**Background**

Makers of small CNC routers want machines that change tools unattended in wood, plastic and aluminium. They need a water-cooled motor spindle that takes ISO20 holders and releases them by compressed air. It hangs nose down on the router's vertical slide. About 1,500 are needed a year.

**Goals**

- At least 1.2 kW at the shaft, continuously, at 20,000 rpm or more.
- Run-out in the tool socket of at most 0.01 mm.
- Hold the tool with at least 1.0 kN, also when air or power fails.
- Release at 5 bar, and push the holder free of its taper.
- Tell the controller (24 V DC, PNP inputs) whether a holder is clamped, released or missing.
- Carry 250 N sideways at the nose face.
- Keep dust out of the bearings.

**Constraints**

- Mount: an 80 mm clamp, 100 mm long. The barrel is 80 h7 and plain for at least 150 mm.
- Above the barrel: within 125 mm diameter. Nose face to top of hose fittings: at most 360 mm.
- Mass: at most 8.5 kg.
- Holder: 7:24 taper, 22.225 mm at the nose face, 33 mm long. Its pull stud stands 14 mm proud, with an 8.5 mm knob and a 6 mm neck.
- Drive: three phases, 220 V, up to 800 Hz and 7 A, without rotor position feedback.
- Water: 3 L/min at up to 3 bar. Air: dry, 6 bar, falling to 5 bar at times. Hoses are 6 mm outside, and all connections leave upwards.
- Duty: 200 tool changes a day, always at standstill.

The designer's answer:

**What the spindle must carry**

I size for 1.5 kW at 24,000 rpm, which is 1,500 / (2π × 400) = 0.6 Nm, and for 300 N at the nose face. The front bearing pair is centred 35 mm behind that face and the rear pair 150 mm further back. The rear pair therefore takes 300 × 35 / 150 = 70 N and the front pair 370 N.

**Fitting motor, clamp and water into 80 mm**

1. **The motor sits round the tool shaft.** A motor beside the shaft loses. Even a bare 60 mm stator touching the 25 mm shaft reaches 12.5 + 60 = 72.5 mm from the axis, and the limit is 62.5.

2. **Four poles.** At 800 Hz they give 24,000 rpm less slip. Two poles at 400 Hz would give the same speed, but double the flux behind the slots, where only 3.3 mm of iron is left.

3. **Induction rotor with a copper cage.** It needs no position feedback. The core is 38 mm in diameter and 70 mm long, with 18 bars of 2.8 mm and a 0.3 mm air gap. I estimate 55 W lost in the cage and 3.4% slip. Aluminium of the same section would lose about 55 × 58 / 35 = 91 W.

4. **The barrel is a stainless sleeve shrunk on an aluminium jacket.** Stainless steel takes the clamp and the water. Aluminium carries heat from the stator, which is shrunk into it. Water enters a lengthwise header, runs round eight grooves 8 mm wide and 1 mm deep, and leaves by the opposite header. If a fifth of 1.5 kW becomes heat, 3 L/min warms by 300 / (0.05 × 4,180) = 1.4 K.

**Bearings that stay true when warm**

5. **The front pair locates the shaft and the rear pair floats.** A 30 K rise lengthens the 150 mm between them by about 0.05 mm. With both pairs fixed, that growth would load the balls. A 150 N wave spring pushes the rear pair back instead.

6. **Bores of 30 and 25 mm.** At the nose, an M25 nut thread would leave 0.8 mm round the 22.225 mm socket; M30 x 1 leaves 3.3. At the rear, the clamp springs must pass inside the shaft. A 20 mm journal would leave 1.25 mm under its thread relief; 25 mm leaves 3.75.

7. **Air seals the nose.** The nose nut's 44 mm rim runs at 55 m/s, too fast for an ordinary rubber lip. Seal air at 0.5 bar leaves through a 0.3 mm gap round the nut instead.

**Holding a tool without air**

8. **Disc springs pull the drawbar.** There are 96 discs of 16 x 8.2 x 0.9 mm, nested in pairs, at 165 N/mm. From a free length of 103.2 mm they stand at 97 with no holder, 95 clamped and 92 released. That gives 1.02, 1.35 and 1.85 kN. At release they use 11.2 of 16.8 mm, or 67% of their travel. A coil spring in the same space has 3.9 mm wire and reaches about 960 MPa at 1.85 kN, or 1,500 with its tight curvature. That is too much for daily cycling.

9. **Four spring fingers grip the stud.** They are hardened spread by 1.4 mm each, so the jaws open to 9 mm round the 8.5 mm knob. A 13 mm bore in the shaft bends them shut. Root stress is about 3 × 205,000 × 0.74 × 1.4 / 32² = 620 MPa in bending, and the pull adds 1,350 / 13.3 = 102, so the roots have a 3 mm radius.

10. **The drawbar's weakest section** is its 4.7 mm thread relief round a 2.5 mm air bore: 1,350 / 12.4 = 109 MPa.

**Letting go at 5 bar**

11. **Two 63 mm pistons on one rod.** At full stroke the discs and six return springs push back with 1.85 + 0.44 = 2.29 kN. One 63 mm piston gives only 1.87 kN at 6 bar. A single piston with a quarter in hand at 5 bar needs an 85 mm bore. With the 15 mm wiring ducts and their walls outside it, the cylinder would be 132 mm across. Two stages give 3.04 kN at 5 bar and 3.65 at 6, in 110 mm.

12. **The rod rests 1 mm or more clear of the turning drawbar.** Its 6 mm stroke ends on the collar, before the discs go flat. The ejector then pushes the holder 0.5 mm out of the taper. Its thread allows 1.5 mm either way, to take up errors in length.

13. **Two inductive sensors watch one flange on the drawbar.** One sees it clamped, the other released, and neither sees it when the holder is missing.

**How the pieces are made at 1,500 a year**

- Shaft: 20MnCr5, gun-drilled, turned, case-hardened and ground, with soft threads.
- Housings: turned and drilled, the rear one also milled. Seats and spigots are ground in one holding, so that they share an axis.
- Jacket, collar, cylinder, cover and pistons: 6061, turned, milled and anodised. The joint faces that carry the earth stay bare.
- Stator and rotor cores: stamped from 0.35 mm sheet and stacked.
- Cage: sawn bars brazed into turned rings, with 0.05 mm of play for the braze.
- Clamp parts: 42CrMo4, turned, hardened and ground where they guide.
- Sleeve, front cover, spacer rings, shaft nuts and push rod: turned steel. Sleeve, rings and rod are ground as well.
- Winding: laid in slots lined with polyester, then varnished.
- Return springs: coiled from steel wire.
- Sensor brackets: laser-cut and bent.
- Nose cap for shipping: injection-moulded TPE, with draft.
- Bought: bearings, discs, wave spring, sensors, seals, fittings, glands and screws.

**Order of assembly**

1. Wind the stator and shrink it into the jacket. Screw on the front housing, fit the seals, shrink on the sleeve and grind the barrel.
2. Braze the cage, shrink the rotor on the shaft and grind it on the journals.
3. Fit drawbar, discs and bush from the rear, gripper and ejector from the front. Balance.
4. Fit front bearings, spacers, cover shim and nose nut, slide the shaft in and screw on the front cover.
5. Fit rear housing, wave spring, ring, bearings and nut, then the earth screw. Set the ejector, trim the balance running and set the sensors.
6. Feed the leads through the collar and screw it down. Join the cables above it.
7. Fit return springs, cylinder, cover, fittings and glands. Test, then cap the nose.

**Check against the brief**

- Power and speed: to be tested; estimated 23,200 rpm at 1.5 kW.
- Drive current: to be tested; estimated 5.8 A against 7.
- Run-out 0.01 mm: to be tested. The socket is ground within 0.003 of the journals, and the bearings add theirs.
- Pull 1.0 kN: to be tested. The discs give 1.35 kN, and I expect 1.2 after friction.
- Release at 5 bar: to be tested. Force is 1.3 times the springs' before seal friction.
- Holder pushed free: to be tested. The travel is 0.5 mm once set, and at 5 bar 3.04 − 2.29 = 0.75 kN is left to push.
- Three tool states: to be tested. The clamped sensor has only 1 mm either side of its switch point. Both are 24 V PNP types.
- Side load: to be tested for bearing life. In bending, the shaft itself sees at most 7,500 / 1,700 = 4.4 MPa, in the relief groove at the rotor's seat.
- Dust: to be tested; it relies on seal air. The regulator that brings 6 bar down to 0.5 isn't in the model yet.
- Plain barrel: met, 183 mm where 150 is asked. The clamp should stay off the bearings, which leaves 120 mm for it and so 20 mm of height setting.
- Diameter and length: met, 110 of 125 mm and 325 of 360.
- Connections: met; four 6 mm hoses and two cables leave upwards from the rear cover.
- Holder: to be tested. The 7:24 socket is 22.225 mm at the nose face, and the jaws shut to 6.2 mm round the 6 mm neck.
- Mass: met, about 7.5 kg with 8.5 allowed.
- Water: to be tested. Flow in the 4 mm passages is 4 m/s, and I expect about 1 bar of loss.
- 200 changes a day: to be tested, the finger roots first. Their fatigue life at about 720 MPa must be worked out before release.

Trade-offs, the first three still open:

- Release force passes through the front bearings and the cover's four M3 screws. At 6 bar that is up to 3,200 / 4 / 5.03 = 159 MPa in each screw. I have yet to work out the screws' fatigue with their tightening, and the static load on the one front bearing that takes the push.
- The winding has no thermal switch, so the machine needs a flow switch. The buyer must say whether it has one; if not, a thermal switch goes into the winding.
- Aluminium and stainless steel share the water, so it needs an inhibitor. Whether the router's circuit may carry one is also a question to the buyer.
- Taking the collar off means cutting the power splices.

design.py (build123d, millimetres) builds the pieces and their assembly, and ends with product, the parts list, where each made piece names the folder of its shop programs. Its other words: bodies: what moves as one, the first standing still; joins: how the copies of a body hold; joints: a tree, each at 0 in the pose drawn; after: joints that move first; holds_by: the pair that keeps a setting, or hand, or load; loose: taken away before the rest moves; stops: copies that meet at the end of a range; followers: pushed along until they touch; springs: their two ends; order: each copy with the way it comes from, and how far; show: about six seconds of the product at work; stands: false if it is held, hung or bolted down; mounted: what a wall, door or bench holds; part_of: the larger machine; in_place: wound, tied or threaded where it sits; limbs: a latch, tab or flap that bends as part of its piece; yearly: how many are made in a year; spec: the ratings, loads, sizes and flows of such a product; harnesses: wires and cables with their ends, holds and runs, cut to length; tolerances: datums, sizes and fits that matter, by piece. Part 1 of 2:

FILE: design.py
"""Water-cooled ISO20 tool change spindle: 1.5 kW, 220 V, 24,000 rpm."""
from math import cos, degrees, radians, sin, tan

from build123d import *


# Outside
BARREL_D, SLEEVE_L, SEAM = 80, 186, 0.2
CAP_D, CAP_H, CAP_BOSS_D, CAP_BOSS_H, CAP_WALL, CAP_GRIP, CAP_DRAFT = 90, 26, 57, 5.5, 3, 0.8, 1
FRONT_T, FRONT_FACE_D, FRONT_LAND = 8, 70, 1.5
COLLAR_D, COLLAR_NECK, FLARE_D, FLARE_H, COLLAR_H = 86, 27.5, 102, 4.5, 34.5
CYLINDER_D, CYLINDER_H, COVER_T = 110, 52, 15
LABELS, LABEL_ANGLE, LABEL_T = ((53, 29, 4), (33, 14, 33.5)), 253, 0.15  # width, height, place up the cylinder
EDGE, NECK, SLIP, SHRINK = 0.5, 2, 0.02, 0.04  # usual chamfer and relief groove; play of a register; grip of a shrink fit

# Bearings 7006 and 7005: bore, outside, width
FRONT_BORE, FRONT_OD, FRONT_W = 30, 55, 13
REAR_BORE, REAR_OD, REAR_W, REAR_PLAY = 25, 47, 12, 0.01
SPACER_L, INNER_SPACER_D, OUTER_SPACER_BORE, RING_D, WAVE_L, SHIM_BORE, SHIM_T = 10, 36, 47, 31, 3, 37, 1
COVER_SHIM_BORE, COVER_SHIM_T = 45, 0.5

# Body
JACKET_D, JACKET_L, JACKET_MOUTH, COIL_ROOM_D, CORE_AT, STOP_D, STOP_L = 76, 136, 56, 58, 21, 78, 7
CHANNEL_D, CHANNEL_W, CHANNELS = 74, 8, [24 + 12 * i for i in range(8)]
HEADER_W, HEADER_FLOOR, HEADER_LEAD = 12, 32.5, 4
JACKET_SEALS, JACKET_SEAL_ROOT, SEAL_W = (18, 120), 73.7, 2
FRONT_SPIGOT, NIP, HOUSING_L, HOUSING_SPIGOT, AIR_SLOT_W, AIR_SLOT_DEPTH = 2.5, 0.05, 43, 4, 4, 1.5
REAR_SPIGOT, REAR_FLANGE, REAR_LIP, REAR_LIP_D, NOTCH_W, NOTCH_R, NOTCH_ANGLE = 27, 8, 3, 40, 14, 32, 345
COLLAR_LAP, ROOM_D, ROOM_TOP, ROD_CLEAR_D, LOBE_R, LOBE_W, LOBES = 3, 55, 25, 18, 32.5, 14, ((-15, 15), (135, 195))

# Motor
STATOR_D, CORE_L, ROTOR_D, ROTOR_BORE, AIR_GAP = 60, 70, 38, 27, 0.3
SLOTS, SLOT_ENDS, SLOT_MOUTH, LINER_T, LINER_CUFF, WEDGE_LAP = 24, ((21.9, 1.85), (24.5, 2.2)), 1.4, 0.35, 3, 1
COIL_BORE, COIL_D, COIL_H, TAPE_T = 41.2, 54, 12, 0.3
BARS, BAR_D, BAR_HOLE, BAR_R, BAR_SLIT, END_RING_BORE, END_RING_H = 18, 2.8, 2.85, 16.9, 1, 29.4, 5

# Shaft; its socket is ISO20: 7:24 to class AT3, 22.225 within 0.01 at the nose face, run-out 0.003 to the journals
GAUGE_D, TAPER, TAPER_L = 22.225, 7 / 24, 31
SHAFT_L, SHOULDER_D, SHOULDER_L, FINE_PITCH, RELIEF_W, RELIEF_DEPTH, UNDERCUT = 208, 36, 6, 1, 2.5, 0.7, 0.3
ROTOR_STOP_D, SHAFT_FLATS, SHAFT_FLATS_AT = 29, 27, (61, 71)
RECESS_D, CAM_D, CAM_AT, CAM_END, PASSAGE_D, STACK_BORE, STACK_SEAT = 16.5, 13, 41, 90, 8.2, 16.1, 94
NOSE_NUT_D, NOSE_NUT_L, SLINGER_D, SLINGER, AIR_SEAL_GAP = 44, 16.5, 48, (11.5, 15), 0.3
REAR_NUT_D, REAR_NUT_L, NUT_BOSS, NUT_COUNTERBORE, PIN_D, PIN_DEPTH, NOSE_PIN_R, REAR_PIN_R = 38, 10.5, 1, 3, 3.2, 4, 18.5, 16
LOCK_D, LOCK_L, LOCK_AT, TRIM_D, TRIM_L = 4, 6, 7, 3, 4  # lock screws in the rear nut and balancing screws in both

# ISO20 holder and its 45 degree pull stud, whose knob is at full width 10 from the holder's end
HOLDER_L, STUD_NECK, STUD_KNOB, STUD_SHOULDER, STUD_L = 33, 6, 8.5, 10, 14

# Tool clamp, drawn empty: a holder keeps it OVERTRAVEL further forward
GRIPPER_D, HEAD_L, FINGER_D, FINGER_BORE, FINGER_L, FINGER_ROOT_R, SLIT_W, GRIPPER_FLATS = 12.9, 2.3, 10.2, 9, 35, 3, 2, 12
JAW_D, JAW_LEAD, JAW_SPREAD, GRIPPER_THREAD, GRIPPER_THREAD_L, OVERTRAVEL = STUD_NECK + 0.2, 1.2, 1.4, 10, 8, 2
EJECTOR_D, EJECTOR_FLANGE, EJECTOR_BORE, EJECTOR_HEX, EJECTOR_HEX_L, EJECTION, ADJUST, JAM_L = 8, 3, 5, 5.1, 6, 0.5, 1.5, 5
DRAWBAR_D, DRAWBAR_THREAD, DRAWBAR_ENDS, FLATS, FLATS_L, BLOW_D = 7.8, 6, (10.5, 12), 6.5, 16, 2.5
BUSH_L, BUSH_PLAY, GUIDE_D, TARGET_D, TARGET_T, TARGET_GAP, TARGET_FLATS, DRAW_NUT_HEAD = 6, 0.1, STACK_BORE - 0.05, 24, 3, 7.5, 14, 4
DISC_D, DISC_BORE, DISC_T, DISC_PAIRS, STACK_L, DRAW_STROKE = 16, 8.2, 0.9, 48, 97, 5

# Two-stage release cylinder
BORE_D, REGISTER, MIDDLE_WALL, VENT_D, VENT_ANGLE, VENT_AT, COVER_SPIGOT, COVER_BOSS_D, COVER_BOSS = 63, 1.5, (19.5, 29), 3, 60, 31, 5.5, 24, 0.5
PISTON_D, PISTON_T, PISTON_SEAL_ROOT, PISTON_SEAL_W, COVER_SEAL_ROOT, REST_GAP = 62.8, 10, 58.8, 3.3, 60.6, 1
ROD_D, ROD_THREAD, ROD_TIP_D, ROD_PLAY, ROD_SEAL_D, ROD_SEAL_W, JET_D, JET_L, FEED_D, FEED_AT = 14, 12, 9, 0.1, 17.4, 2.7, 1, 4, 2.5, 2.3
SPRING_D, SPRING_WIRE, SPRING_COILS, SPRING_FREE, POCKET_D, PISTON_POCKET, COLLAR_POCKET = 12, 1.4, 6, 29, 12.5, 8, 7.5

# Passages and ports; the ports are G1/8, the glands M12 x 1.5
WATER_ANGLES, AIR_ANGLE, CABLE_ANGLES, PORT_R, GLAND_R = (270, 90), 240, (0, 180), 42, 45
PORT_D, PORT_PITCH, PORT_CORE, PORT_DEPTH, PORT_FLOOR, GLAND_D, GLAND_PITCH = 9.73, 0.907, 8.8, 9, 2, 12, 1.5
TUBE_D, FITTING_H, FITTING_THREAD, FITTING_BORE, SOCKET_H = 6, 11, 7, 5, 16
WATER_HEX, WATER_SOCKET, AIR_HEX, AIR_SOCKET = 15, (10, 11), 14, (15, 17)  # across flats; socket and release ring
LINE_D, BODY_LINE_R, HEAD_LINE_R, SEAT_D, SEAT_DEPTH, DUCT_R, DUCT_D, WIRE_WAY_D = 4, 33, 38.5, 8, 1.15, 42, 15, 8
AIR_D, NOSE_LINE_D, NOSE_LINE_R, AIR_SEAT_D, AIR_SEAT_DEPTH = 2, 3, 34, 6, 0.75

# Sensors M5 x 0.5, their brackets and the earth point
SENSOR_D, SENSOR_L, SENSOR_GAP, SENSOR_NUT_T, SENSOR_ANGLES = 5, 18, 0.5, 2.5, (138, 192)
BRACKET_R, BRACKET_T, BRACKET_W, BRACKET_H, BRACKET_FOOT, BRACKET_HOLE, BRACKET_SLOT = 22.5, 1.52, 9, 20.5, 13, 8, (9.5, 15.5)
EARTH_ANGLE, EARTH_NOTCH, LUG_T = 20, 9, 0.8

# Wiring; the glands clamp cables of 3.5 to 7
POWER_CABLE_D, SENSOR_CABLE_D, GLAND_H = 6.9, 5.2, 22
GLAND_SEAL_L, GLAND_BORE = 8, 7.5
GROOVE_R, GROOVE_W, GROOVE_L, LUG_WAY_R, LUG_WAY_ANGLES = 25, 12, 32, 36.5, (-10, 15)  # ways for the motor leads and the earth lug
GROMMET_R, GROMMET_D, GROMMET_L, GROMMET_BORES = 38, 10, 5, (4, 3)  # they grip bundles of 4.5 and 3.2
CLIP_ANGLE, CLIP_SCREW_R, CLIP_REACH, CLIP_BORE, CLIP_W, CLIP_T = sum(SENSOR_ANGLES) / 2, 30, 5.5, 2.4, 6, 0.5

# Screws: size -> pitch, clearance hole, counterbore; then the depths of counterbores and threads
SCREWS = {3: (0.5, 3.4, 6), 4: (0.7, 4.5, 7.5), 5: (0.8, 5.5, 9.5), 6: (1, 6.6, 11)}
FRONT_SINK, HOUSING_SINK, REAR_SINK, COLLAR_SINK, TIE_SINK = 3.5, 7, 3.5, 5, 6
FRONT_TAP, HOUSING_TAP, REAR_TAP, COLLAR_TAP, TIE_TAP, BRACKET_TAP, TRIM_TAP, EJECTOR_TAP, DRAW_NUT_TAP = 7, 10.5, 7, 11.5, 11.5, 6.5, 5, 17, 13.5
WASHERS, WASHER_SEATS = {4: (4.3, 8, 0.5), 5: (5.3, 10, 0.6)}, {4: 8.5, 5: 10.5}  # serrated, DIN 6798 A: bore, outside, thickness; their counterbores

# Places along the tool clamp; with a holder, the fingers' heads stand 1 out of the cam bore
GRIP_AT = CAM_AT - 1
GRIPPER_L = CAM_END - EJECTOR_FLANGE - GRIP_AT - OVERTRAVEL
JAW_L = HOLDER_L + STUD_SHOULDER - (STUD_KNOB - JAW_D) / 2 - GRIP_AT
HOOK_AT = JAW_L + (FINGER_BORE - JAW_D) / 2
EJECTOR_L = CAM_END - DRAW_STROKE - (HOLDER_L + STUD_L - EJECTION)
EJECTOR_STEPS = (EJECTOR_L - EJECTOR_FLANGE - GRIPPER_THREAD_L + 1, EJECTOR_L - EJECTOR_FLANGE)

# Heights above the floor
Z_NOSE, Z_FRONT = 4, 10
Z_HOUSING = Z_FRONT + FRONT_T
Z_BEARING = Z_HOUSING + FRONT_SPIGOT + COVER_SHIM_T
Z_SHOULDER = Z_BEARING + 2 * FRONT_W + SPACER_L
Z_JACKET = Z_HOUSING + HOUSING_L
Z_CORE = Z_JACKET + CORE_AT
Z_FLANGE = Z_JACKET + JACKET_L
Z_REAR = Z_FLANGE - REAR_SPIGOT
Z_RING = Z_REAR + REAR_LIP
Z_REAR_BEARING = Z_RING + WAVE_L + SHIM_T
Z_REAR_NUT = Z_REAR_BEARING + 2 * REAR_W
Z_DECK = Z_FLANGE + REAR_FLANGE
Z_COLLAR = Z_DECK - COLLAR_LAP
Z_FLOOR = Z_COLLAR + COLLAR_H
Z_CYLINDER = Z_FLOOR - REGISTER
Z_COVER = Z_CYLINDER + CYLINDER_H
Z_TOP = Z_COVER + COVER_T
Z_STOP = Z_NOSE + CAM_END
Z_GRIPPER = Z_STOP - EJECTOR_FLANGE - GRIPPER_L
Z_DRAWBAR = Z_STOP + ADJUST
Z_STACK = Z_NOSE + STACK_SEAT + BUSH_L
Z_DRAW_NUT = Z_STACK + STACK_L
Z_TARGET = Z_NOSE + SHAFT_L + TARGET_GAP
STROKE = REST_GAP + DRAW_STROKE
Z_PISTONS = (Z_FLOOR + STROKE, Z_COVER - COVER_SPIGOT - COVER_BOSS - PISTON_T)
SPRING_L = COLLAR_POCKET + STROKE + PISTON_POCKET
DRAWBAR_L = Z_DRAW_NUT - Z_DRAWBAR
DRAW_NUT_L = Z_TARGET + TARGET_T + DRAW_NUT_HEAD - Z_DRAW_NUT
Z_ROD = Z_DRAW_NUT + DRAW_NUT_L + REST_GAP
ROD_SHOULDERS = (Z_PISTONS[0] + PISTON_T - Z_ROD, Z_PISTONS[1] - Z_ROD)
ROD_TIP_L, ROD_L = ROD_SHOULDERS[0] - PISTON_T + EDGE, ROD_SHOULDERS[1] + PISTON_T - EDGE

# The first sensor sees the target only with a holder clamped: it switches midway to the empty place. The second sees it only when released
SENSORS = list(zip(SENSOR_ANGLES, (Z_TARGET - OVERTRAVEL / 2, Z_TARGET - DRAW_STROKE + TARGET_T / 2)))

# Places along the shaft, from its nose
JOURNAL_AT, SHOULDER_AT, ROTOR_AT = Z_BEARING - EDGE - Z_NOSE, Z_SHOULDER - Z_NOSE, Z_CORE - Z_NOSE
RING_AT, TAIL_AT = Z_RING - Z_NOSE, Z_REAR_NUT + EDGE - Z_NOSE
THROAT_D = GAUGE_D - TAPER * TAPER_L


def polar(r, *angles):
    return [(r * cos(radians(a)), r * sin(radians(a))) for a in angles]


def circle_of(r, count, start):
    return polar(r, *[start + 360 * i / count for i in range(count)])


# Hole patterns; the collar's screws leave room for the sensors, and let it go on one way only
FRONT_SCREWS, HOUSING_SCREWS, REAR_SCREWS = circle_of(31, 4, 45), circle_of(33.5, 6, 30), polar(BODY_LINE_R, 68, 177, 293)
COLLAR_SCREWS, TIE_SCREWS, EARTH = polar(BODY_LINE_R, 45, 107, 225, 315), circle_of(38, 4, 30), polar(BODY_LINE_R, EARTH_ANGLE)
POCKETS, NOSE_PINS, REAR_PINS = circle_of(21, 6, 0), circle_of(NOSE_PIN_R, 4, 45), circle_of(REAR_PIN_R, 4, 45)
NOSE_TRIMS, REAR_TRIMS, BAR_PLACES = circle_of(NOSE_PIN_R, 8, 22.5), circle_of(REAR_PIN_R, 8, 22.5), circle_of(BAR_R, BARS, 0)
LINE_ANGLES = (*WATER_ANGLES, AIR_ANGLE)
BODY_LINES, HEAD_LINES, NOSE_LINE = polar(BODY_LINE_R, *LINE_ANGLES), polar(HEAD_LINE_R, *LINE_ANGLES), polar(NOSE_LINE_R, AIR_ANGLE)
PORTS, GLANDS, DUCTS = polar(PORT_R, *LINE_ANGLES), polar(GLAND_R, *CABLE_ANGLES), polar(DUCT_R, *CABLE_ANGLES)
DECK_SCREWS = polar(BRACKET_R + BRACKET_HOLE, *SENSOR_ANGLES)
CLIP_SCREW, GROMMETS, LUG_WAY = polar(CLIP_SCREW_R, CLIP_ANGLE), polar(GROMMET_R, *CABLE_ANGLES), polar(LUG_WAY_R, *LUG_WAY_ANGLES)
LEAD_GROOVE = polar(GROOVE_R - GROOVE_W / 2, NOTCH_ANGLE) + polar(GROOVE_R, NOTCH_ANGLE)
SLANTS, SLANT_L = [(a, LINE_D) for a in LINE_ANGLES] + [(a, WIRE_WAY_D) for a in CABLE_ANGLES], COLLAR_H - 1.5
BASE, CUT = (Align.CENTER, Align.CENTER, Align.MIN), Mode.SUBTRACT


def revolved(*corners, mode=Mode.ADD):
    """Revolves a half section of (diameter, z) corners about Z; a third number chamfers its corner."""
    with BuildSketch(Plane.XZ) as half:
        Polygon(*[(d / 2, z) for d, z, *_ in corners], align=None)
        for d, z, size in [c for c in corners if len(c) == 3]:
            chamfer(half.vertices().sort_by_distance((d / 2, z))[0], size)
    revolve(half.sketch, Axis.Z, mode=mode)


def groove(inner, outer, z, width):
    revolved((inner, z - width / 2), (outer, z - width / 2), (outer, z + width / 2), (inner, z + width / 2), mode=CUT)


def holes(places, d, z, depth):
    """Holes from the face at z; a negative depth goes down."""
    with Locations(*[(x, y, min(z, z + depth)) for x, y in places]):
        Cylinder(d / 2, abs(depth), align=BASE, mode=CUT)


def tapped(places, size, z, depth):
    """Blind threads, drilled three pitches deeper."""
    pitch = SCREWS[size][0]
    holes(places, size, z, depth)
    holes(places, size - pitch, z, depth + 3 * pitch * (1 if depth > 0 else -1))


def counterbored(places, size, z, depth, sink, washer=False):
    holes(places, SCREWS[size][1], z, depth)
    holes(places, WASHER_SEATS[size] if washer else SCREWS[size][2], z, sink if depth > 0 else -sink)


def pocket(ends, width, z, depth):
    """A round-ended slot, down from the face at z."""
    a, b = map(Vector, ends)
    with BuildSketch(Plane((a + b) / 2 + (0, 0, z), x_dir=b - a)) as outline:
        SlotCenterToCenter((b - a).length, width)
    extrude(outline.sketch, -depth, mode=CUT)


def flats(across, z, length):
    """Two spanner flats, square to Y."""
    with Locations(*[(0, side * (across + 4) / 2, z) for side in (1, -1)]):
        Box(BARREL_D, 4, length, align=BASE, mode=CUT)


def hexagon(across, z, height, mode=Mode.ADD):
    with BuildSketch(Plane.XY.offset(z)) as outline:
        RegularPolygon(across / 2, 6, major_radius=False)
    extrude(outline.sketch, height, mode=mode)


def ring(bore, d, length, edge=EDGE):
    with BuildPart() as part:
        revolved((bore, 0, edge), (d, 0, edge), (d, length, edge), (bore, length, edge))
    return part.part


def make_sleeve():
    """Dropped on hot until its step meets the front housing's flange."""
    step = STOP_L - SEAM
    with BuildPart() as part:
        revolved((STOP_D, 0, 0.2), (BARREL_D, 0, 0.3), (BARREL_D, SLEEVE_L, 0.3), (JACKET_D, SLEEVE_L, 0.8), (JACKET_D, step, EDGE), (STOP_D, step))
    return part.part


def make_jacket():
    """Water runs down one header, round the ring channels and back up the other. Its bores centre the stator and both housings.
    The motor leads rise in the groove in its mouth, and the earth is screwed to its end."""
    d, first, last = JACKET_D + SHRINK, CHANNELS[0] - CHANNEL_W / 2, CHANNELS[-1] + CHANNEL_W / 2
    step, mouth = CORE_AT + CORE_L, JACKET_L - REAR_SPIGOT
    with BuildPart() as part:
        revolved((STATOR_D, 0, 0.3), (d, 0, 0.3), (d, JACKET_L, 0.3), (JACKET_MOUTH, JACKET_L, 0.3), (JACKET_MOUTH, mouth), (COIL_ROOM_D, mouth - 1), (COIL_ROOM_D, step), (STATOR_D, step))
        for z in CHANNELS:
            groove(CHANNEL_D, BARREL_D, z, CHANNEL_W)
        for z in JACKET_SEALS:
            groove(JACKET_SEAL_ROOT, BARREL_D, z, SEAL_W)
        for side in (Plane.XZ, Plane.XZ.rotated((0, 0, 180))):
            with BuildSketch(side.offset(HEADER_FLOOR)):
                with Locations((0, (first + last) / 2)):
                    SlotOverall(last - first, HEADER_W, rotation=90)
            extrude(amount=HEADER_W, mode=CUT)
        holes(BODY_LINES[:2], LINE_D, JACKET_L, last - HEADER_LEAD - JACKET_L)
        holes(BODY_LINES[2:], AIR_D, 0, JACKET_L)
        holes(NOSE_LINE, AIR_SEAT_D, 0, AIR_SEAT_DEPTH)
        holes(BODY_LINES, SEAT_D, JACKET_L, -SEAT_DEPTH)
        tapped(HOUSING_SCREWS, 4, 0, HOUSING_TAP)
        tapped(COLLAR_SCREWS + EARTH, 4, JACKET_L, -COLLAR_TAP)
        tapped(REAR_SCREWS, 3, JACKET_L, -REAR_TAP)
        pocket(LEAD_GROOVE, GROOVE_W, JACKET_L, GROOVE_L)
    return part.part


def make_front_housing():
    """Its spigot centres it in the jacket, and its flange stops the sleeve."""
    d, flange, spigot = JACKET_D - SLIP, STOP_D - 0.1, STATOR_D - SLIP
    lip, top = Z_SHOULDER - Z_HOUSING, HOUSING_L + HOUSING_SPIGOT
    with BuildPart() as part:
        revolved((FRONT_OD, 0, EDGE), (flange, 0, 0.3), (flange, STOP_L), (d, STOP_L), (d, HOUSING_L, EDGE), (spigot, HOUSING_L), (spigot, top, EDGE),
                 (OUTER_SPACER_BORE, top, EDGE), (OUTER_SPACER_BORE, lip), (FRONT_OD, lip))
        groove(d - 2 * UNDERCUT, BARREL_D, STOP_L + NECK / 2, NECK)
        groove(FRONT_OD - 1, FRONT_OD + 2 * UNDERCUT, lip - NECK / 2, NECK)
        counterbored(HOUSING_SCREWS, 4, 0, HOUSING_L, HOUSING_SINK)
        tapped(FRONT_SCREWS, 3, 0, FRONT_TAP)
        holes(NOSE_LINE, NOSE_LINE_D, 0, HOUSING_L)
    return part.part


def make_front_cover():
    """Its spigot clamps the outer rings through shims, chosen to leave NIP under its flange; its slot leads seal air to the gap round the nose nut."""
    mouth, room, spigot = NOSE_NUT_D + 2 * AIR_SEAL_GAP, SLINGER_D + 1, FRONT_OD - 2 * SLIP
    step, top = Z_NOSE + SLINGER[0] - Z_FRONT, FRONT_T + FRONT_SPIGOT
    with BuildPart() as part:
        revolved((mouth, 0, EDGE), (FRONT_FACE_D, 0), (BARREL_D, FRONT_T - FRONT_LAND), (BARREL_D, FRONT_T - NIP, 0.3), (spigot, FRONT_T - NIP), (spigot, top, EDGE), (room, top), (room, step), (mouth, step))
        counterbored(FRONT_SCREWS, 3, 0, FRONT_T, FRONT_SINK)
        with BuildSketch(Plane.XY.offset(FRONT_T - AIR_SLOT_DEPTH)):
            with PolarLocations((NOSE_LINE_R + room / 2) / 2, 1, AIR_ANGLE):
                SlotCenterToCenter(NOSE_LINE_R - room / 2, AIR_SLOT_W)
        extrude(amount=FRONT_T, mode=CUT)
    return part.part


def make_rear_housing():
    """The rear bearings slide in it, also when warm; the motor leads pass one notch, the earth screw stands in the other, and its lug lies between them."""
    d, rim, top, seat = JACKET_MOUTH - SLIP, JACKET_D - 0.2, REAR_SPIGOT + REAR_FLANGE, REAR_OD + REAR_PLAY
    with BuildPart() as part:
        revolved((REAR_LIP_D, 0, EDGE), (d, 0, EDGE), (d, REAR_SPIGOT), (rim, REAR_SPIGOT, 0.3), (rim, top, 0.3), (seat, top, EDGE), (seat, REAR_LIP), (REAR_LIP_D, REAR_LIP))
        groove(d - 2 * UNDERCUT, BARREL_D, REAR_SPIGOT - NECK / 2, NECK)
        groove(REAR_OD - 1, REAR_OD + 2 * UNDERCUT, REAR_LIP + NECK / 2, NECK)
        holes(COLLAR_SCREWS, SCREWS[4][1], top, -REAR_FLANGE)
        holes(BODY_LINES, LINE_D, top, -REAR_FLANGE)
        counterbored(REAR_SCREWS, 3, top, -REAR_FLANGE, REAR_SINK)
        tapped(DECK_SCREWS + CLIP_SCREW, 3, top, -BRACKET_TAP)
        for angle, depth in ((NOTCH_ANGLE, top), (EARTH_ANGLE, EARTH_NOTCH)):
            with BuildSketch(Plane.XY.offset(top)):
                with PolarLocations(NOTCH_R + NOTCH_W / 2, 1, angle):
                    SlotCenterToCenter(NOTCH_W, NOTCH_W)
            extrude(amount=-depth, mode=CUT)
        pocket(LUG_WAY, NOTCH_W, top, EARTH_NOTCH)
    return part.part


def slot_outline(inset=0):
    with BuildSketch() as slot:
        (near, r0), (far, r1) = SLOT_ENDS
        lean = (r1 - r0) / (far - near)
        sides = [(x - (r - inset) * lean, (r - inset) * (1 - lean**2) ** 0.5) for x, r in SLOT_ENDS]
        Polygon(*[(x, -y) for x, y in sides], *sides[::-1], align=None)
        for x, r in SLOT_ENDS:
            with Locations((x, 0)):
                Circle(r - inset)
    return slot.sketch


def make_stator_core(stock=0):
    bore = ROTOR_D + 2 * AIR_GAP
    slot = slot_outline()
    with BuildPart() as part:
        with BuildSketch():
            Circle((STATOR_D + SHRINK) / 2 + stock)
            Circle(bore / 2, mode=CUT)
            with PolarLocations(0, SLOTS):
                add(slot, mode=CUT)
            with PolarLocations(bore / 2, SLOTS):
                Rectangle(4, SLOT_MOUTH, mode=CUT)
        extrude(amount=CORE_L)
    return part.part


def make_slot_liner():
    slot, inside = slot_outline(), slot_outline(LINER_T)
    with BuildPart() as part:
        with BuildSketch():
            add(slot)
            add(inside, mode=CUT)
            with Locations((ROTOR_D / 2, 0)):
                Rectangle(4, SLOT_MOUTH, mode=CUT)
        extrude(amount=CORE_L + 2 * LINER_CUFF)
    return part.part


def wedge_outline():
    inside, copper = slot_outline(LINER_T), slot_outline(2 * LINER_T)
    with BuildSketch() as wedge:
        add(inside)
        add(copper, mode=CUT)
        Rectangle(2 * (SLOT_ENDS[0][0] + WEDGE_LAP), STATOR_D, mode=Mode.INTERSECT)
    return wedge.sketch


def make_slot_wedge():
    """Shuts the slot's mouth, and laps the liner on both sides."""
    wedge = wedge_outline()
    with BuildPart() as part:
        extrude(wedge, CORE_L + 2 * LINER_CUFF, (0, 0, 1))
    return part.part


def end_turns(z, way, wrap=0, mode=Mode.ADD):
    end, corner = z + way * (COIL_H + wrap), 2 + wrap / 2
    revolved((COIL_BORE - 2 * wrap, z), (COIL_D + 2 * wrap, z), (COIL_D + 2 * wrap, end, corner), (COIL_BORE - 2 * wrap, end, corner), mode=mode)


def make_winding():
    """Three phases in star, four poles. The drive that feeds it holds the fuses and the overload trip."""
    # The end turns are plain rings, with the paper between their phases, the star point and the laced joints of the leads
    inside, wedge, length = slot_outline(LINER_T), wedge_outline(), CORE_L + 2 * LINER_CUFF
    with BuildPart() as part:
        with BuildSketch():
            with PolarLocations(0, SLOTS):
                add(inside - wedge)
        extrude(amount=length)
        end_turns(0, -1)
        end_turns(length, 1)
    return part.part


def make_rotor_core(stock=0):
    """Its slots are slit open, so that no flux is short-circuited over the bars."""
    with BuildPart() as part:
        with BuildSketch():
            Circle(ROTOR_D / 2 + stock)
            Circle(ROTOR_BORE / 2 - stock, mode=CUT)
            with PolarLocations(BAR_R, BARS):
                Circle(BAR_HOLE / 2, mode=CUT)
                Rectangle(BAR_HOLE, BAR_SLIT, align=(Align.MIN, Align.CENTER), mode=CUT)
        extrude(amount=CORE_L)
    return part.part


def make_rotor_bar():
    # The cage is brazed from copper, not cast in pure aluminium
    with BuildPart() as part:
        Cylinder(BAR_D / 2, CORE_L + 2 * END_RING_H, align=BASE)
    return part.part


def make_end_ring():
    with BuildPart() as part:
        add(ring(END_RING_BORE, ROTOR_D, END_RING_H, 0.2))
        holes(BAR_PLACES, BAR_HOLE, 0, END_RING_H)
    return part.part


def make_shaft():
    """Nut threads M30 x 1 and M25 x 1; behind the socket lie the gripper's recess, whose ramps close it both ways, and the cam bore."""
    back, seat, waist, rotor_end = SHOULDER_AT + SHOULDER_L, ROTOR_BORE + SHRINK, ROTOR_BORE - 0.2, ROTOR_AT + CORE_L
    with BuildPart() as part:
        revolved((0, 0), (FRONT_BORE, 0, 0.8), (FRONT_BORE, SHOULDER_AT), (SHOULDER_D, SHOULDER_AT, 0.3), (SHOULDER_D, back, EDGE), (ROTOR_STOP_D, back), (ROTOR_STOP_D, ROTOR_AT),
                 (seat, ROTOR_AT), (seat, rotor_end), (waist, rotor_end + 2), (waist, RING_AT), (REAR_BORE, RING_AT), (REAR_BORE, SHAFT_L, 0.8), (0, SHAFT_L))
        revolved((0, 0), (GAUGE_D, 0), (THROAT_D, TAPER_L), (RECESS_D, TAPER_L + 2), (RECESS_D, CAM_AT - (RECESS_D - CAM_D) / 2), (CAM_D, CAM_AT), (CAM_D, CAM_END),
                 (PASSAGE_D, CAM_END), (PASSAGE_D, STACK_SEAT), (STACK_BORE, STACK_SEAT), (STACK_BORE, SHAFT_L - EDGE), (STACK_BORE + 2 * EDGE, SHAFT_L), (0, SHAFT_L), mode=CUT)
        for d, z in ((FRONT_BORE, JOURNAL_AT - RELIEF_W / 2), (REAR_BORE, TAIL_AT + RELIEF_W / 2 - 1)):
            groove(d - 2 * RELIEF_DEPTH, BARREL_D, z, RELIEF_W)
        for d, z in ((FRONT_BORE, SHOULDER_AT - NECK / 2), (ROTOR_BORE, ROTOR_AT + NECK / 2), (REAR_BORE, RING_AT + NECK / 2)):
            groove(d - 2 * UNDERCUT, BARREL_D, z, NECK)
        flats(SHAFT_FLATS, SHAFT_FLATS_AT[0], SHAFT_FLATS_AT[1] - SHAFT_FLATS_AT[0])
    return part.part


def make_inner_spacer():
    """It is lapped together with its outer spacer, to the same length within 0.001, which keeps the bearings' preload."""
    return ring(FRONT_BORE + SLIP, INNER_SPACER_D, SPACER_L, 0.3)


def make_outer_spacer():
    return ring(OUTER_SPACER_BORE, FRONT_OD - 2 * SLIP, SPACER_L, 0.3)


def make_rear_ring():
    return ring(REAR_BORE + SLIP, RING_D, WAVE_L + SHIM_T, 0.1)


def make_nose_nut():
    """Its slinger forms the labyrinth with the front cover; screws in its ring of holes trim the balance."""
    (low, high), clear, end = SLINGER, FRONT_BORE + 0.4, NOSE_NUT_L - NUT_COUNTERBORE
    with BuildPart() as part:
        revolved((FRONT_BORE, 0, 0.3), (NOSE_NUT_D, 0, 1), (NOSE_NUT_D, low), (SLINGER_D, low), (SLINGER_D, high), (INNER_SPACER_D, high), (INNER_SPACER_D, NOSE_NUT_L), (clear, NOSE_NUT_L), (clear, end), (FRONT_BORE, end))
        holes(NOSE_PINS, PIN_D, 0, PIN_DEPTH)
        tapped(NOSE_TRIMS, TRIM_D, 0, TRIM_TAP)
    return part.part


def make_rear_nut():
    """Two opposite brass-tipped screws lock it against braking; it is the second plane for trimming the balance."""
    clear = REAR_BORE + 0.4
    with BuildPart() as part:
        revolved((clear, 0), (RING_D, 0), (RING_D, NUT_BOSS), (REAR_NUT_D, NUT_BOSS, EDGE), (REAR_NUT_D, REAR_NUT_L, EDGE), (REAR_BORE, REAR_NUT_L, 0.3), (REAR_BORE, NUT_BOSS), (clear, NUT_BOSS))
        holes(REAR_PINS, PIN_D, REAR_NUT_L, -PIN_DEPTH)
        tapped(REAR_TRIMS, TRIM_D, REAR_NUT_L, -TRIM_TAP)
        with Locations(Plane((0, 0, LOCK_AT), z_dir=(0, 1, 0))):
            Cylinder(LOCK_D / 2, 2 * REAR_NUT_D, mode=CUT)
    return part.part


def make_gripper():
    """Four fingers, hardened with each jaw spread by JAW_SPREAD: they spring clear of the stud's knob in the recess. Drawn as they sit, bent shut by the cam bore."""
    rise, hub = (GRIPPER_D - FINGER_D) / 2, GRIPPER_L - GRIPPER_THREAD_L
    with BuildPart() as part:
        revolved((JAW_D, 0, JAW_LEAD), (GRIPPER_D, 0, EDGE), (GRIPPER_D, HEAD_L), (FINGER_D, HEAD_L + rise), (FINGER_D, FINGER_L), (GRIPPER_D, FINGER_L + rise), (GRIPPER_D, GRIPPER_L, 0.3),
                 (GRIPPER_THREAD, GRIPPER_L), (GRIPPER_THREAD, hub), (FINGER_BORE, hub), (FINGER_BORE, HOOK_AT), (JAW_D, JAW_L))
        fillet(part.edges().filter_by(GeomType.CIRCLE).filter_by_position(Axis.Z, FINGER_L - 0.1, FINGER_L + 0.1), FINGER_ROOT_R)
        for side in (Plane.XZ, Plane.YZ):
            with BuildSketch(side):
                SlotOverall(2 * FINGER_L, SLIT_W, rotation=90)
            extrude(amount=GRIPPER_D, both=True, mode=CUT)
        flats(GRIPPER_FLATS, FINGER_L, GRIPPER_L)
    return part.part


def make_ejector():
    """Joins gripper and drawbar, knocks the holder out, and stops the bar when there is no holder.
    A 5 mm key through the taper screws it ADJUST either way along the bar, which sets the knock-out; the jam screw locks it."""
    thread, flange = EJECTOR_STEPS
    with BuildPart() as part:
        revolved((EJECTOR_BORE, 0), (EJECTOR_D, 0, EDGE), (EJECTOR_D, thread), (GRIPPER_THREAD, thread, 0.6), (GRIPPER_THREAD, flange), (GRIPPER_D, flange), (GRIPPER_D, EJECTOR_L, EDGE), (EJECTOR_BORE, EJECTOR_L))
        groove(GRIPPER_THREAD - 2 * RELIEF_DEPTH, BARREL_D, flange - NECK / 2, NECK)
        holes([(0, 0)], DRAWBAR_THREAD, EJECTOR_L, -EJECTOR_TAP)
        hexagon(EJECTOR_HEX, 0, EJECTOR_HEX_L, CUT)
    return part.part


def make_drawbar():
    front, rear = -DRAWBAR_ENDS[0], DRAWBAR_L + DRAWBAR_ENDS[1]
    with BuildPart() as part:
        revolved((BLOW_D, front), (DRAWBAR_THREAD, front, 0.6), (DRAWBAR_THREAD, 0), (DRAWBAR_D, 0), (DRAWBAR_D, DRAWBAR_L), (DRAWBAR_THREAD, DRAWBAR_L), (DRAWBAR_THREAD, rear, 0.6), (BLOW_D, rear))
        for z in (-NECK / 2, DRAWBAR_L + NECK / 2):
            groove(DRAWBAR_THREAD - 1.3, BARREL_D, z, NECK)
        flats(FLATS, 0, FLATS_L)
    return part.part


def make_drawbar_bush():
    """The discs press it on its seat; its length sets their pull, and its flats keep the drawbar from turning."""
    with BuildPart() as part:
        revolved((0, 0), (GUIDE_D, 0, EDGE), (GUIDE_D, BUSH_L, 0.2), (0, BUSH_L))
        Box(DRAWBAR_D + BUSH_PLAY, FLATS + BUSH_PLAY, BUSH_L, align=BASE, mode=CUT)
    return part.part


def make_drawbar_nut():
    """Guides the bar in the shaft; its flange is the sensors' target, its head takes the push rod."""
    target = Z_TARGET - Z_DRAW_NUT
    head = target + TARGET_T
    with BuildPart() as part:
        revolved((BLOW_D, 0), (GUIDE_D, 0, 0.2), (GUIDE_D, target), (TARGET_D, target, 0.3), (TARGET_D, head, 0.3), (GUIDE_D, head), (GUIDE_D, DRAW_NUT_L, EDGE), (BLOW_D, DRAW_NUT_L))
        groove(GUIDE_D - 2 * UNDERCUT, BARREL_D, target - NECK / 2, NECK)
        tapped([(0, 0)], DRAWBAR_THREAD, 0, DRAW_NUT_TAP)
        flats(TARGET_FLATS, head, DRAW_NUT_HEAD)
    return part.part


def slant(angle):
    """A passage through the collar: its mouth on the top face, and its way down to the body's circle."""
    top, low = Vector(*polar(HEAD_LINE_R, angle)[0], COLLAR_H), Vector(*polar(BODY_LINE_R, angle)[0], COLLAR_LAP)
    return top, (low - top).normalized()


def make_collar():
    """Houses the sensors and carries the cylinder; its top is the pistons' stop, and seats a grommet over each wire way."""
    lap = BARREL_D + 2 * SLIP
    with BuildPart() as part:
        revolved((lap, 0, 0.3), (COLLAR_D, 0, 1), (COLLAR_D, COLLAR_NECK), (FLARE_D, COLLAR_NECK + FLARE_H), (FLARE_D, COLLAR_H, EDGE), (ROD_CLEAR_D, COLLAR_H, EDGE),
                 (ROD_CLEAR_D, ROOM_TOP), (ROOM_D, ROOM_TOP), (ROOM_D, COLLAR_LAP), (lap, COLLAR_LAP))
        with BuildSketch(Plane.XY.offset(COLLAR_LAP)):
            for start, end in LOBES:
                SlotArc(CenterArc((0, 0), LOBE_R, start, end - start, mode=Mode.PRIVATE), LOBE_W)
        extrude(amount=ROOM_TOP - COLLAR_LAP, mode=CUT)
        for angle, d in SLANTS:
            top, way = slant(angle)
            with Locations(Plane(top - way, z_dir=way)):
                Cylinder(d / 2, 1 + SLANT_L, align=BASE, mode=CUT)
        holes(BODY_LINES, SEAT_D, COLLAR_LAP, SEAT_DEPTH)
        counterbored(COLLAR_SCREWS, 4, COLLAR_H, -COLLAR_H, COLLAR_SINK, washer=True)
        tapped(TIE_SCREWS, 5, COLLAR_H, -TIE_TAP)
        holes(POCKETS, POCKET_D, COLLAR_H, -COLLAR_POCKET)
        holes(GROMMETS, GROMMET_D, COLLAR_H, -GROMMET_L)
    return part.part


def make_cylinder():
    """Two bores with a wall between; water and seal air run down its side wall, whose ducts house the power splices and the sensor plug.
    Its end faces are bare, which earths it; the lower one keeps the grommets in their seats."""
    (low, high), lap, guide = MIDDLE_WALL, FLARE_D + 3 * SLIP, ROD_D + ROD_PLAY
    with BuildPart() as part:
        revolved((lap, 0, 0.3), (CYLINDER_D, 0, EDGE), (CYLINDER_D, CYLINDER_H, 0.3), (BORE_D, CYLINDER_H, 1), (BORE_D, high), (guide, high, EDGE), (guide, low, 1), (BORE_D, low), (BORE_D, REGISTER, 1), (lap, REGISTER))
        groove(ROD_D, ROD_SEAL_D, (low + high) / 2, ROD_SEAL_W)
        for places, d in ((TIE_SCREWS, SCREWS[5][1]), (HEAD_LINES, LINE_D), (DUCTS, DUCT_D)):
            holes(places, d, 0, CYLINDER_H)
        chamfer(part.edges(Select.LAST).filter_by(GeomType.CIRCLE), EDGE)
        holes(HEAD_LINES, SEAT_D, REGISTER, SEAT_DEPTH)
        holes(HEAD_LINES, SEAT_D, CYLINDER_H, -SEAT_DEPTH)
        with Locations(Plane((0, 0, VENT_AT), z_dir=polar(1, VENT_ANGLE)[0])):
            Cylinder(VENT_D / 2, CYLINDER_D, align=BASE, mode=CUT)
    return part.part


def make_rear_cover():
    """Ports: water in and out, seal air, and release air in the middle."""
    spigot, stop = BORE_D - 3 * SLIP, -COVER_SPIGOT - COVER_BOSS
    with BuildPart() as part:
        revolved((PORT_CORE, stop), (COVER_BOSS_D, stop), (COVER_BOSS_D + 4 * COVER_BOSS, -COVER_SPIGOT), (spigot, -COVER_SPIGOT, EDGE), (spigot, 0),
                 (CYLINDER_D, 0, 0.3), (CYLINDER_D, COVER_T, 1.5), (PORT_CORE, COVER_T))
        groove(COVER_SEAL_ROOT, BARREL_D, -COVER_SPIGOT / 2, SEAL_W)
        counterbored(TIE_SCREWS, 5, COVER_T, -COVER_T, TIE_SINK, washer=True)
        holes([*PORTS, (0, 0)], PORT_D, COVER_T, -PORT_DEPTH)
        holes(PORTS, PORT_CORE, COVER_T, PORT_FLOOR - COVER_T)
        holes(HEAD_LINES, LINE_D, 0, PORT_FLOOR + LINE_D)
        holes(GLANDS, GLAND_D, 0, COVER_T)
    return part.part


def make_piston():
    """The pockets take the return springs, and a pin spanner."""
    with BuildPart() as part:
        revolved((ROD_THREAD, 0), (PISTON_D, 0, EDGE), (PISTON_D, PISTON_T, EDGE), (ROD_THREAD, PISTON_T))
        groove(PISTON_SEAL_ROOT, BARREL_D, PISTON_T / 2, PISTON_SEAL_W)
        holes(POCKETS, POCKET_D, 0, PISTON_POCKET)
    return part.part


def make_push_rod():
    """Its bore feeds the lower stage, and the jet in its tip blows through the drawbar."""
    low, high = ROD_SHOULDERS
    with BuildPart() as part:
        revolved((JET_D, 0), (ROD_TIP_D, 0, EDGE), (ROD_TIP_D, ROD_TIP_L), (ROD_THREAD, ROD_TIP_L, 0.6), (ROD_THREAD, low), (ROD_D, low), (ROD_D, high, 0.3),
                 (ROD_THREAD, high), (ROD_THREAD, ROD_L, 0.6), (LINE_D, ROD_L), (LINE_D, JET_L), (JET_D, JET_L - 0.9))
        for z in (low - NECK / 2, high + NECK / 2):
            groove(ROD_THREAD - 2 * RELIEF_DEPTH, BARREL_D, z, NECK)
        with Locations(Plane((0, 0, low + FEED_AT), z_dir=(1, 0, 0))):
            Cylinder(FEED_D / 2, 2 * ROD_D, mode=CUT)
    return part.part


def make_return_spring():
    with BuildPart() as part:
        Cylinder(SPRING_D / 2, SPRING_L, align=BASE)
        holes([(0, 0)], SPRING_D - 2 * SPRING_WIRE, 0, SPRING_L)
    return part.part


def make_sensor_bracket():
    """Its slot sets the switch point, by a height gauge on the rear housing before the collar goes on."""
    t = BRACKET_T
    with BuildPart() as part:
        with BuildSketch(Plane.XZ) as side:
            Polygon((0, 0), (BRACKET_FOOT, 0), (BRACKET_FOOT, t), (t, t), (t, BRACKET_H), (0, BRACKET_H), align=None)
            fillet(side.vertices().sort_by_distance((0, 0))[0], 2 * t)
            fillet(side.vertices().sort_by_distance((t, t))[0], t)
        extrude(amount=BRACKET_W / 2, both=True)
        holes([(BRACKET_HOLE, 0)], SCREWS[3][1], 0, t)
        with BuildSketch(Plane.YZ):
            with Locations((0, sum(BRACKET_SLOT) / 2)):
                SlotCenterToCenter(BRACKET_SLOT[1] - BRACKET_SLOT[0], SENSOR_D + 0.3, rotation=90)
        extrude(amount=t, mode=CUT)
    return part.part


def make_nose_cap():
    """Soft shipping cap; it grips the barrel."""
    rim, grip, room = CAP_D + 2 * (CAP_H - CAP_BOSS_H) * tan(radians(CAP_DRAFT)), BARREL_D - CAP_GRIP, CAP_BOSS_D - 2 * CAP_WALL
    corners = [(0, 0, 0), (CAP_BOSS_D - 1, 0, 2), (CAP_BOSS_D, CAP_BOSS_H, 0.8), (CAP_D, CAP_BOSS_H, 3), (rim, CAP_H, 1.5), (grip, CAP_H, 1),
               (grip, Z_FRONT, 2), (room, Z_FRONT, 2), (room - 1, CAP_WALL, 1), (0, CAP_WALL, 0)]
    with BuildPart() as part:
        with BuildSketch(Plane.XZ) as half:
            Polygon(*[(d / 2, z) for d, z, _ in corners], align=None)
            for d, z, radius in corners[1:-1]:
                fillet(half.vertices().sort_by_distance((d / 2, z))[0], radius)
        revolve(axis=Axis.Z)
    return part.part


# Bought parts
def bearing_rings(bore, d, width):
    race = bore + (d - bore) / 3
    return ring(bore, race, width, 0.6), ring(race + 0.4, d, width, 0.6)


def o_ring(bore, cord):
    return Torus((bore + cord) / 2, cord / 2)


def cap_screw(size, length):
    head, key = {3: (5.5, 2.5), 4: (7, 3), 5: (8.5, 4)}[size]
    with BuildPart() as part:
        revolved((0, -length), (size, -length, size / 8), (size, 0), (head, 0), (head, size, size / 10), (0, size))
        hexagon(key, size, -0.55 * size, CUT)
    return part.part


def set_screw(size, length, hollow=False):
    with BuildPart() as part:
        revolved((0, -length), (size, -length, size / 8), (size, 0), (0, 0))
        hexagon(size / 2, 0, -length if hollow else -0.55 * size, CUT)
    return part.part


def end_tape():
    with BuildPart() as part:
        end_turns(0, 1, TAPE_T)
        end_turns(0, 1, mode=CUT)
    return part.part


def disc_stack():
    # Nested pairs that face each other in turn, as one ribbed tube
    step, pair = STACK_L / DISC_PAIRS, 2 * DISC_T
    cone = step - pair
    outer = [c for i in range(0, DISC_PAIRS, 2) for c in ((DISC_D, i * step + pair), (DISC_D - 3, i * step + step), (DISC_D, i * step + step + cone))]
    with BuildPart() as part:
        revolved((DISC_BORE, 0), (DISC_D, 0), *outer, (DISC_D, STACK_L), (DISC_BORE, STACK_L))
    return part.part

def fitting_body(across):
    with BuildPart() as part:
        revolved((FITTING_BORE, -FITTING_THREAD), (PORT_D, -FITTING_THREAD, EDGE), (PORT_D, 0), (across - 1, 0), (across - 1, FITTING_H, EDGE), (FITTING_BORE, FITTING_H))
        hexagon(across, 1, FITTING_H - 2.5)
        holes([(0, 0)], FITTING_BORE, 0, FITTING_H)
    return part.part


def fitting_socket(d, rim):
    """The black socket of a push-in fitting, with its release ring."""
    neck, body, under = TUBE_D + 3, SOCKET_H - 5, SOCKET_H - 3.5
    with BuildPart() as part:
        revolved((TUBE_D, 0), (d, 0), (d, body, EDGE), (neck, body), (neck, under), (rim, under, EDGE), (rim, SOCKET_H, 1), (TUBE_D, SOCKET_H))
    return part.part


def gland(cable):
    """Drawn tightened, with its seal closed on the cable."""
    with BuildPart() as part:
        revolved((0, -8), (GLAND_D, -8, EDGE), (GLAND_D, 7), (14.5, 7), (14.5, GLAND_H, 3), (0, GLAND_H))
        hexagon(15, 0, 3.5)
        hexagon(15, 7, 9)
        holes([(0, 0)], cable, GLAND_H, -GLAND_SEAL_L)
        holes([(0, 0)], GLAND_BORE, GLAND_H - GLAND_SEAL_L, -GLAND_H)
    return part.part


def sensor_nut():
    with BuildPart() as part:
        hexagon(7, 0, SENSOR_NUT_T)
        holes([(0, 0)], SENSOR_D, 0, SENSOR_NUT_T)
    return part.part


def lead_clip():
    """A P-clip, drawn shut; its screw stands at the origin."""
    with BuildPart() as part:
        with BuildSketch(Plane.XZ):
            Rectangle(CLIP_REACH, 2 * CLIP_T, align=Align.MIN)
            with Locations((CLIP_REACH, CLIP_BORE / 2 + CLIP_T)):
                Circle(CLIP_BORE / 2 + CLIP_T)
                Circle(CLIP_BORE / 2, mode=CUT)
        extrude(amount=CLIP_W / 2, both=True)
        Cylinder(CLIP_W / 2, 2 * CLIP_T, align=BASE)
        holes([(0, 0)], SCREWS[3][1], 0, 2 * CLIP_T)
    return part.part


def label(width, height):
    """A blank sticker on the cylinder, centred on +X."""
    with BuildPart() as part:
        with BuildSketch(Plane.YZ):
            RectangleRounded(CYLINDER_D * sin(width / CYLINDER_D), height, 2, align=(Align.CENTER, Align.MIN))
        extrude(amount=CYLINDER_D)
        revolved((CYLINDER_D, -1), (CYLINDER_D + 2 * LABEL_T, -1), (CYLINDER_D + 2 * LABEL_T, height + 1), (CYLINDER_D, height + 1), mode=Mode.INTERSECT)
    return part.part


def at(z, place=(0, 0), flip=False, turn=0):
    return Location((*place, z), (180 * flip, 0, turn))


def radial(angle, r, z):
    """Its z points outward."""
    return Rot(Z=angle) * Location((r, 0, z), (0, 90, 0))


if __name__ == "__main__":
    front_inner, front_outer = bearing_rings(FRONT_BORE, FRONT_OD, FRONT_W)
    rear_inner, rear_outer = bearing_rings(REAR_BORE, REAR_OD, REAR_W)
    front_seats, rear_seats = (Z_BEARING, Z_SHOULDER - FRONT_W), (Z_REAR_BEARING, Z_REAR_BEARING + REAR_W)
    liner, wedge, tape, bar, end_ring = make_slot_liner(), make_slot_wedge(), end_tape(), make_rotor_bar(), make_end_ring()
    piston, spring, bracket, long_screw, short_screw = make_piston(), make_return_spring(), make_sensor_bracket(), cap_screw(4, 45), cap_screw(3, 10)
    slots, half = [at(Z_CORE - LINER_CUFF, turn=360 * i / SLOTS) for i in range(SLOTS)], SEAT_DEPTH / 2
    joints = [at(z, p) for z, places in ((Z_FLANGE - half, BODY_LINES), (Z_DECK + half, BODY_LINES), (Z_FLOOR + half, HEAD_LINES), (Z_COVER - half, HEAD_LINES)) for p in places]
    trims = [at(Z_BEARING - NOSE_NUT_L, p, True) for p in NOSE_TRIMS[::4]] + [at(Z_REAR_NUT + REAR_NUT_L, p) for p in REAR_TRIMS[::4]]
    air_ports, sensor_tip = (PORTS[2], (0, 0)), TARGET_D / 2 + SENSOR_GAP
    assembly = Compound(children=[
        at(Z_HOUSING + SEAM) * make_sleeve(),  # Sleeve-1
        at(Z_JACKET) * make_jacket(),  # Jacket-1
        *[at(Z_JACKET + z) * o_ring(73, 1.5) for z in JACKET_SEALS],  # Jacket seal
        *[place * o_ring(5, 1.5) for place in joints],  # Passage seal
        at(Z_JACKET + AIR_SEAT_DEPTH / 2, NOSE_LINE[0]) * o_ring(4, 1),  # Air seal-1
        at(Z_CORE) * make_stator_core(),  # Stator core-1
        *[place * liner for place in slots],  # Slot liner
        *[place * wedge for place in slots],  # Slot wedge
        at(Z_CORE - LINER_CUFF) * make_winding(),  # Winding-1
        *[place * tape for place in (at(Z_CORE - LINER_CUFF, flip=True), at(Z_CORE + CORE_L + LINER_CUFF))],  # End turn tape
        at(Z_HOUSING) * make_front_housing(),  # Front housing-1
        *[at(Z_HOUSING + HOUSING_SINK, p, True) * long_screw for p in HOUSING_SCREWS],  # Housing screw
        at(Z_BEARING - COVER_SHIM_T) * ring(COVER_SHIM_BORE, FRONT_OD - 0.2, COVER_SHIM_T, 0.05),  # Cover shim-1
        at(Z_FRONT) * make_front_cover(),  # Front cover-1
        *[at(Z_FRONT + FRONT_SINK, p, True) * short_screw for p in FRONT_SCREWS],  # Front cover screw
        at(Z_NOSE) * make_shaft(),  # Shaft-1
        at(Z_CORE) * make_rotor_core(),  # Rotor core-1
        *[at(Z_CORE - END_RING_H, p) * bar for p in BAR_PLACES],  # Rotor bar
        *[at(z) * end_ring for z in (Z_CORE - END_RING_H, Z_CORE + CORE_L)],  # End ring
        *[at(z) * front_inner for z in front_seats],  # Front bearing inner ring
        *[at(z) * front_outer for z in front_seats],  # Front bearing outer ring
        at(Z_BEARING + FRONT_W) * make_inner_spacer(),  # Inner spacer-1
        at(Z_BEARING + FRONT_W) * make_outer_spacer(),  # Outer spacer-1
        at(Z_BEARING - NOSE_NUT_L) * make_nose_nut(),  # Nose nut-1
        at(Z_REAR) * make_rear_housing(),  # Rear housing-1
        *[at(Z_DECK - REAR_SINK, p) * short_screw for p in REAR_SCREWS],  # Rear housing screw
        at(Z_RING) * ring(REAR_LIP_D, REAR_OD - 0.6, WAVE_L, 0.2),  # Wave spring-1
        at(Z_RING + WAVE_L) * ring(SHIM_BORE, REAR_OD - 0.2, SHIM_T, 0.1),  # Preload shim-1
        at(Z_RING) * make_rear_ring(),  # Rear ring-1
        *[at(z) * rear_inner for z in rear_seats],  # Rear bearing inner ring
        *[at(z) * rear_outer for z in rear_seats],  # Rear bearing outer ring
        at(Z_REAR_NUT) * make_rear_nut(),  # Rear nut-1
        *[radial(a, REAR_BORE / 2 + LOCK_L, Z_REAR_NUT + LOCK_AT) * set_screw(LOCK_D, LOCK_L) for a in (90, 270)],  # Lock screw
        *[place * set_screw(TRIM_D, TRIM_L) for place in trims],  # Trim screw
        at(Z_GRIPPER) * make_gripper(),  # Gripper-1
        at(Z_STOP - EJECTOR_L) * make_ejector(),  # Ejector-1
        at(Z_DRAWBAR - DRAWBAR_ENDS[0] - JAM_L, flip=True) * set_screw(DRAWBAR_THREAD, JAM_L, hollow=True),  # Jam screw-1
        at(Z_DRAWBAR) * make_drawbar(),  # Drawbar-1
        at(Z_STACK - BUSH_L) * make_drawbar_bush(),  # Drawbar bush-1
        at(Z_STACK) * disc_stack(),  # Disc spring stack-1
        at(Z_DRAW_NUT) * make_drawbar_nut(),  # Drawbar nut-1
        *[at(Z_DECK, polar(BRACKET_R, a)[0], turn=a) * bracket for a in SENSOR_ANGLES],  # Sensor bracket
        *[radial(a, sensor_tip, z) * Cylinder(SENSOR_D / 2, SENSOR_L, align=BASE) for a, z in SENSORS],  # Sensor
        *[radial(a, r, z) * sensor_nut() for a, z in SENSORS for r in (BRACKET_R - SENSOR_NUT_T, BRACKET_R + BRACKET_T)],  # Sensor nut
        *[at(Z_DECK + BRACKET_T, p) * cap_screw(3, 6) for p in DECK_SCREWS],  # Bracket screw
        at(Z_DECK, CLIP_SCREW[0], turn=CLIP_ANGLE) * lead_clip(),  # Lead clip-1
        at(Z_DECK + 2 * CLIP_T, CLIP_SCREW[0]) * cap_screw(3, 6),  # Clip screw-1
        at(Z_FLANGE, EARTH[0]) * ring(*WASHERS[4], 0.1),  # Earth washer-1
        at(Z_FLANGE + LUG_T + WASHERS[4][2], EARTH[0]) * cap_screw(4, 10),  # Earth screw-1
        at(Z_COLLAR) * make_collar(),  # Collar-1
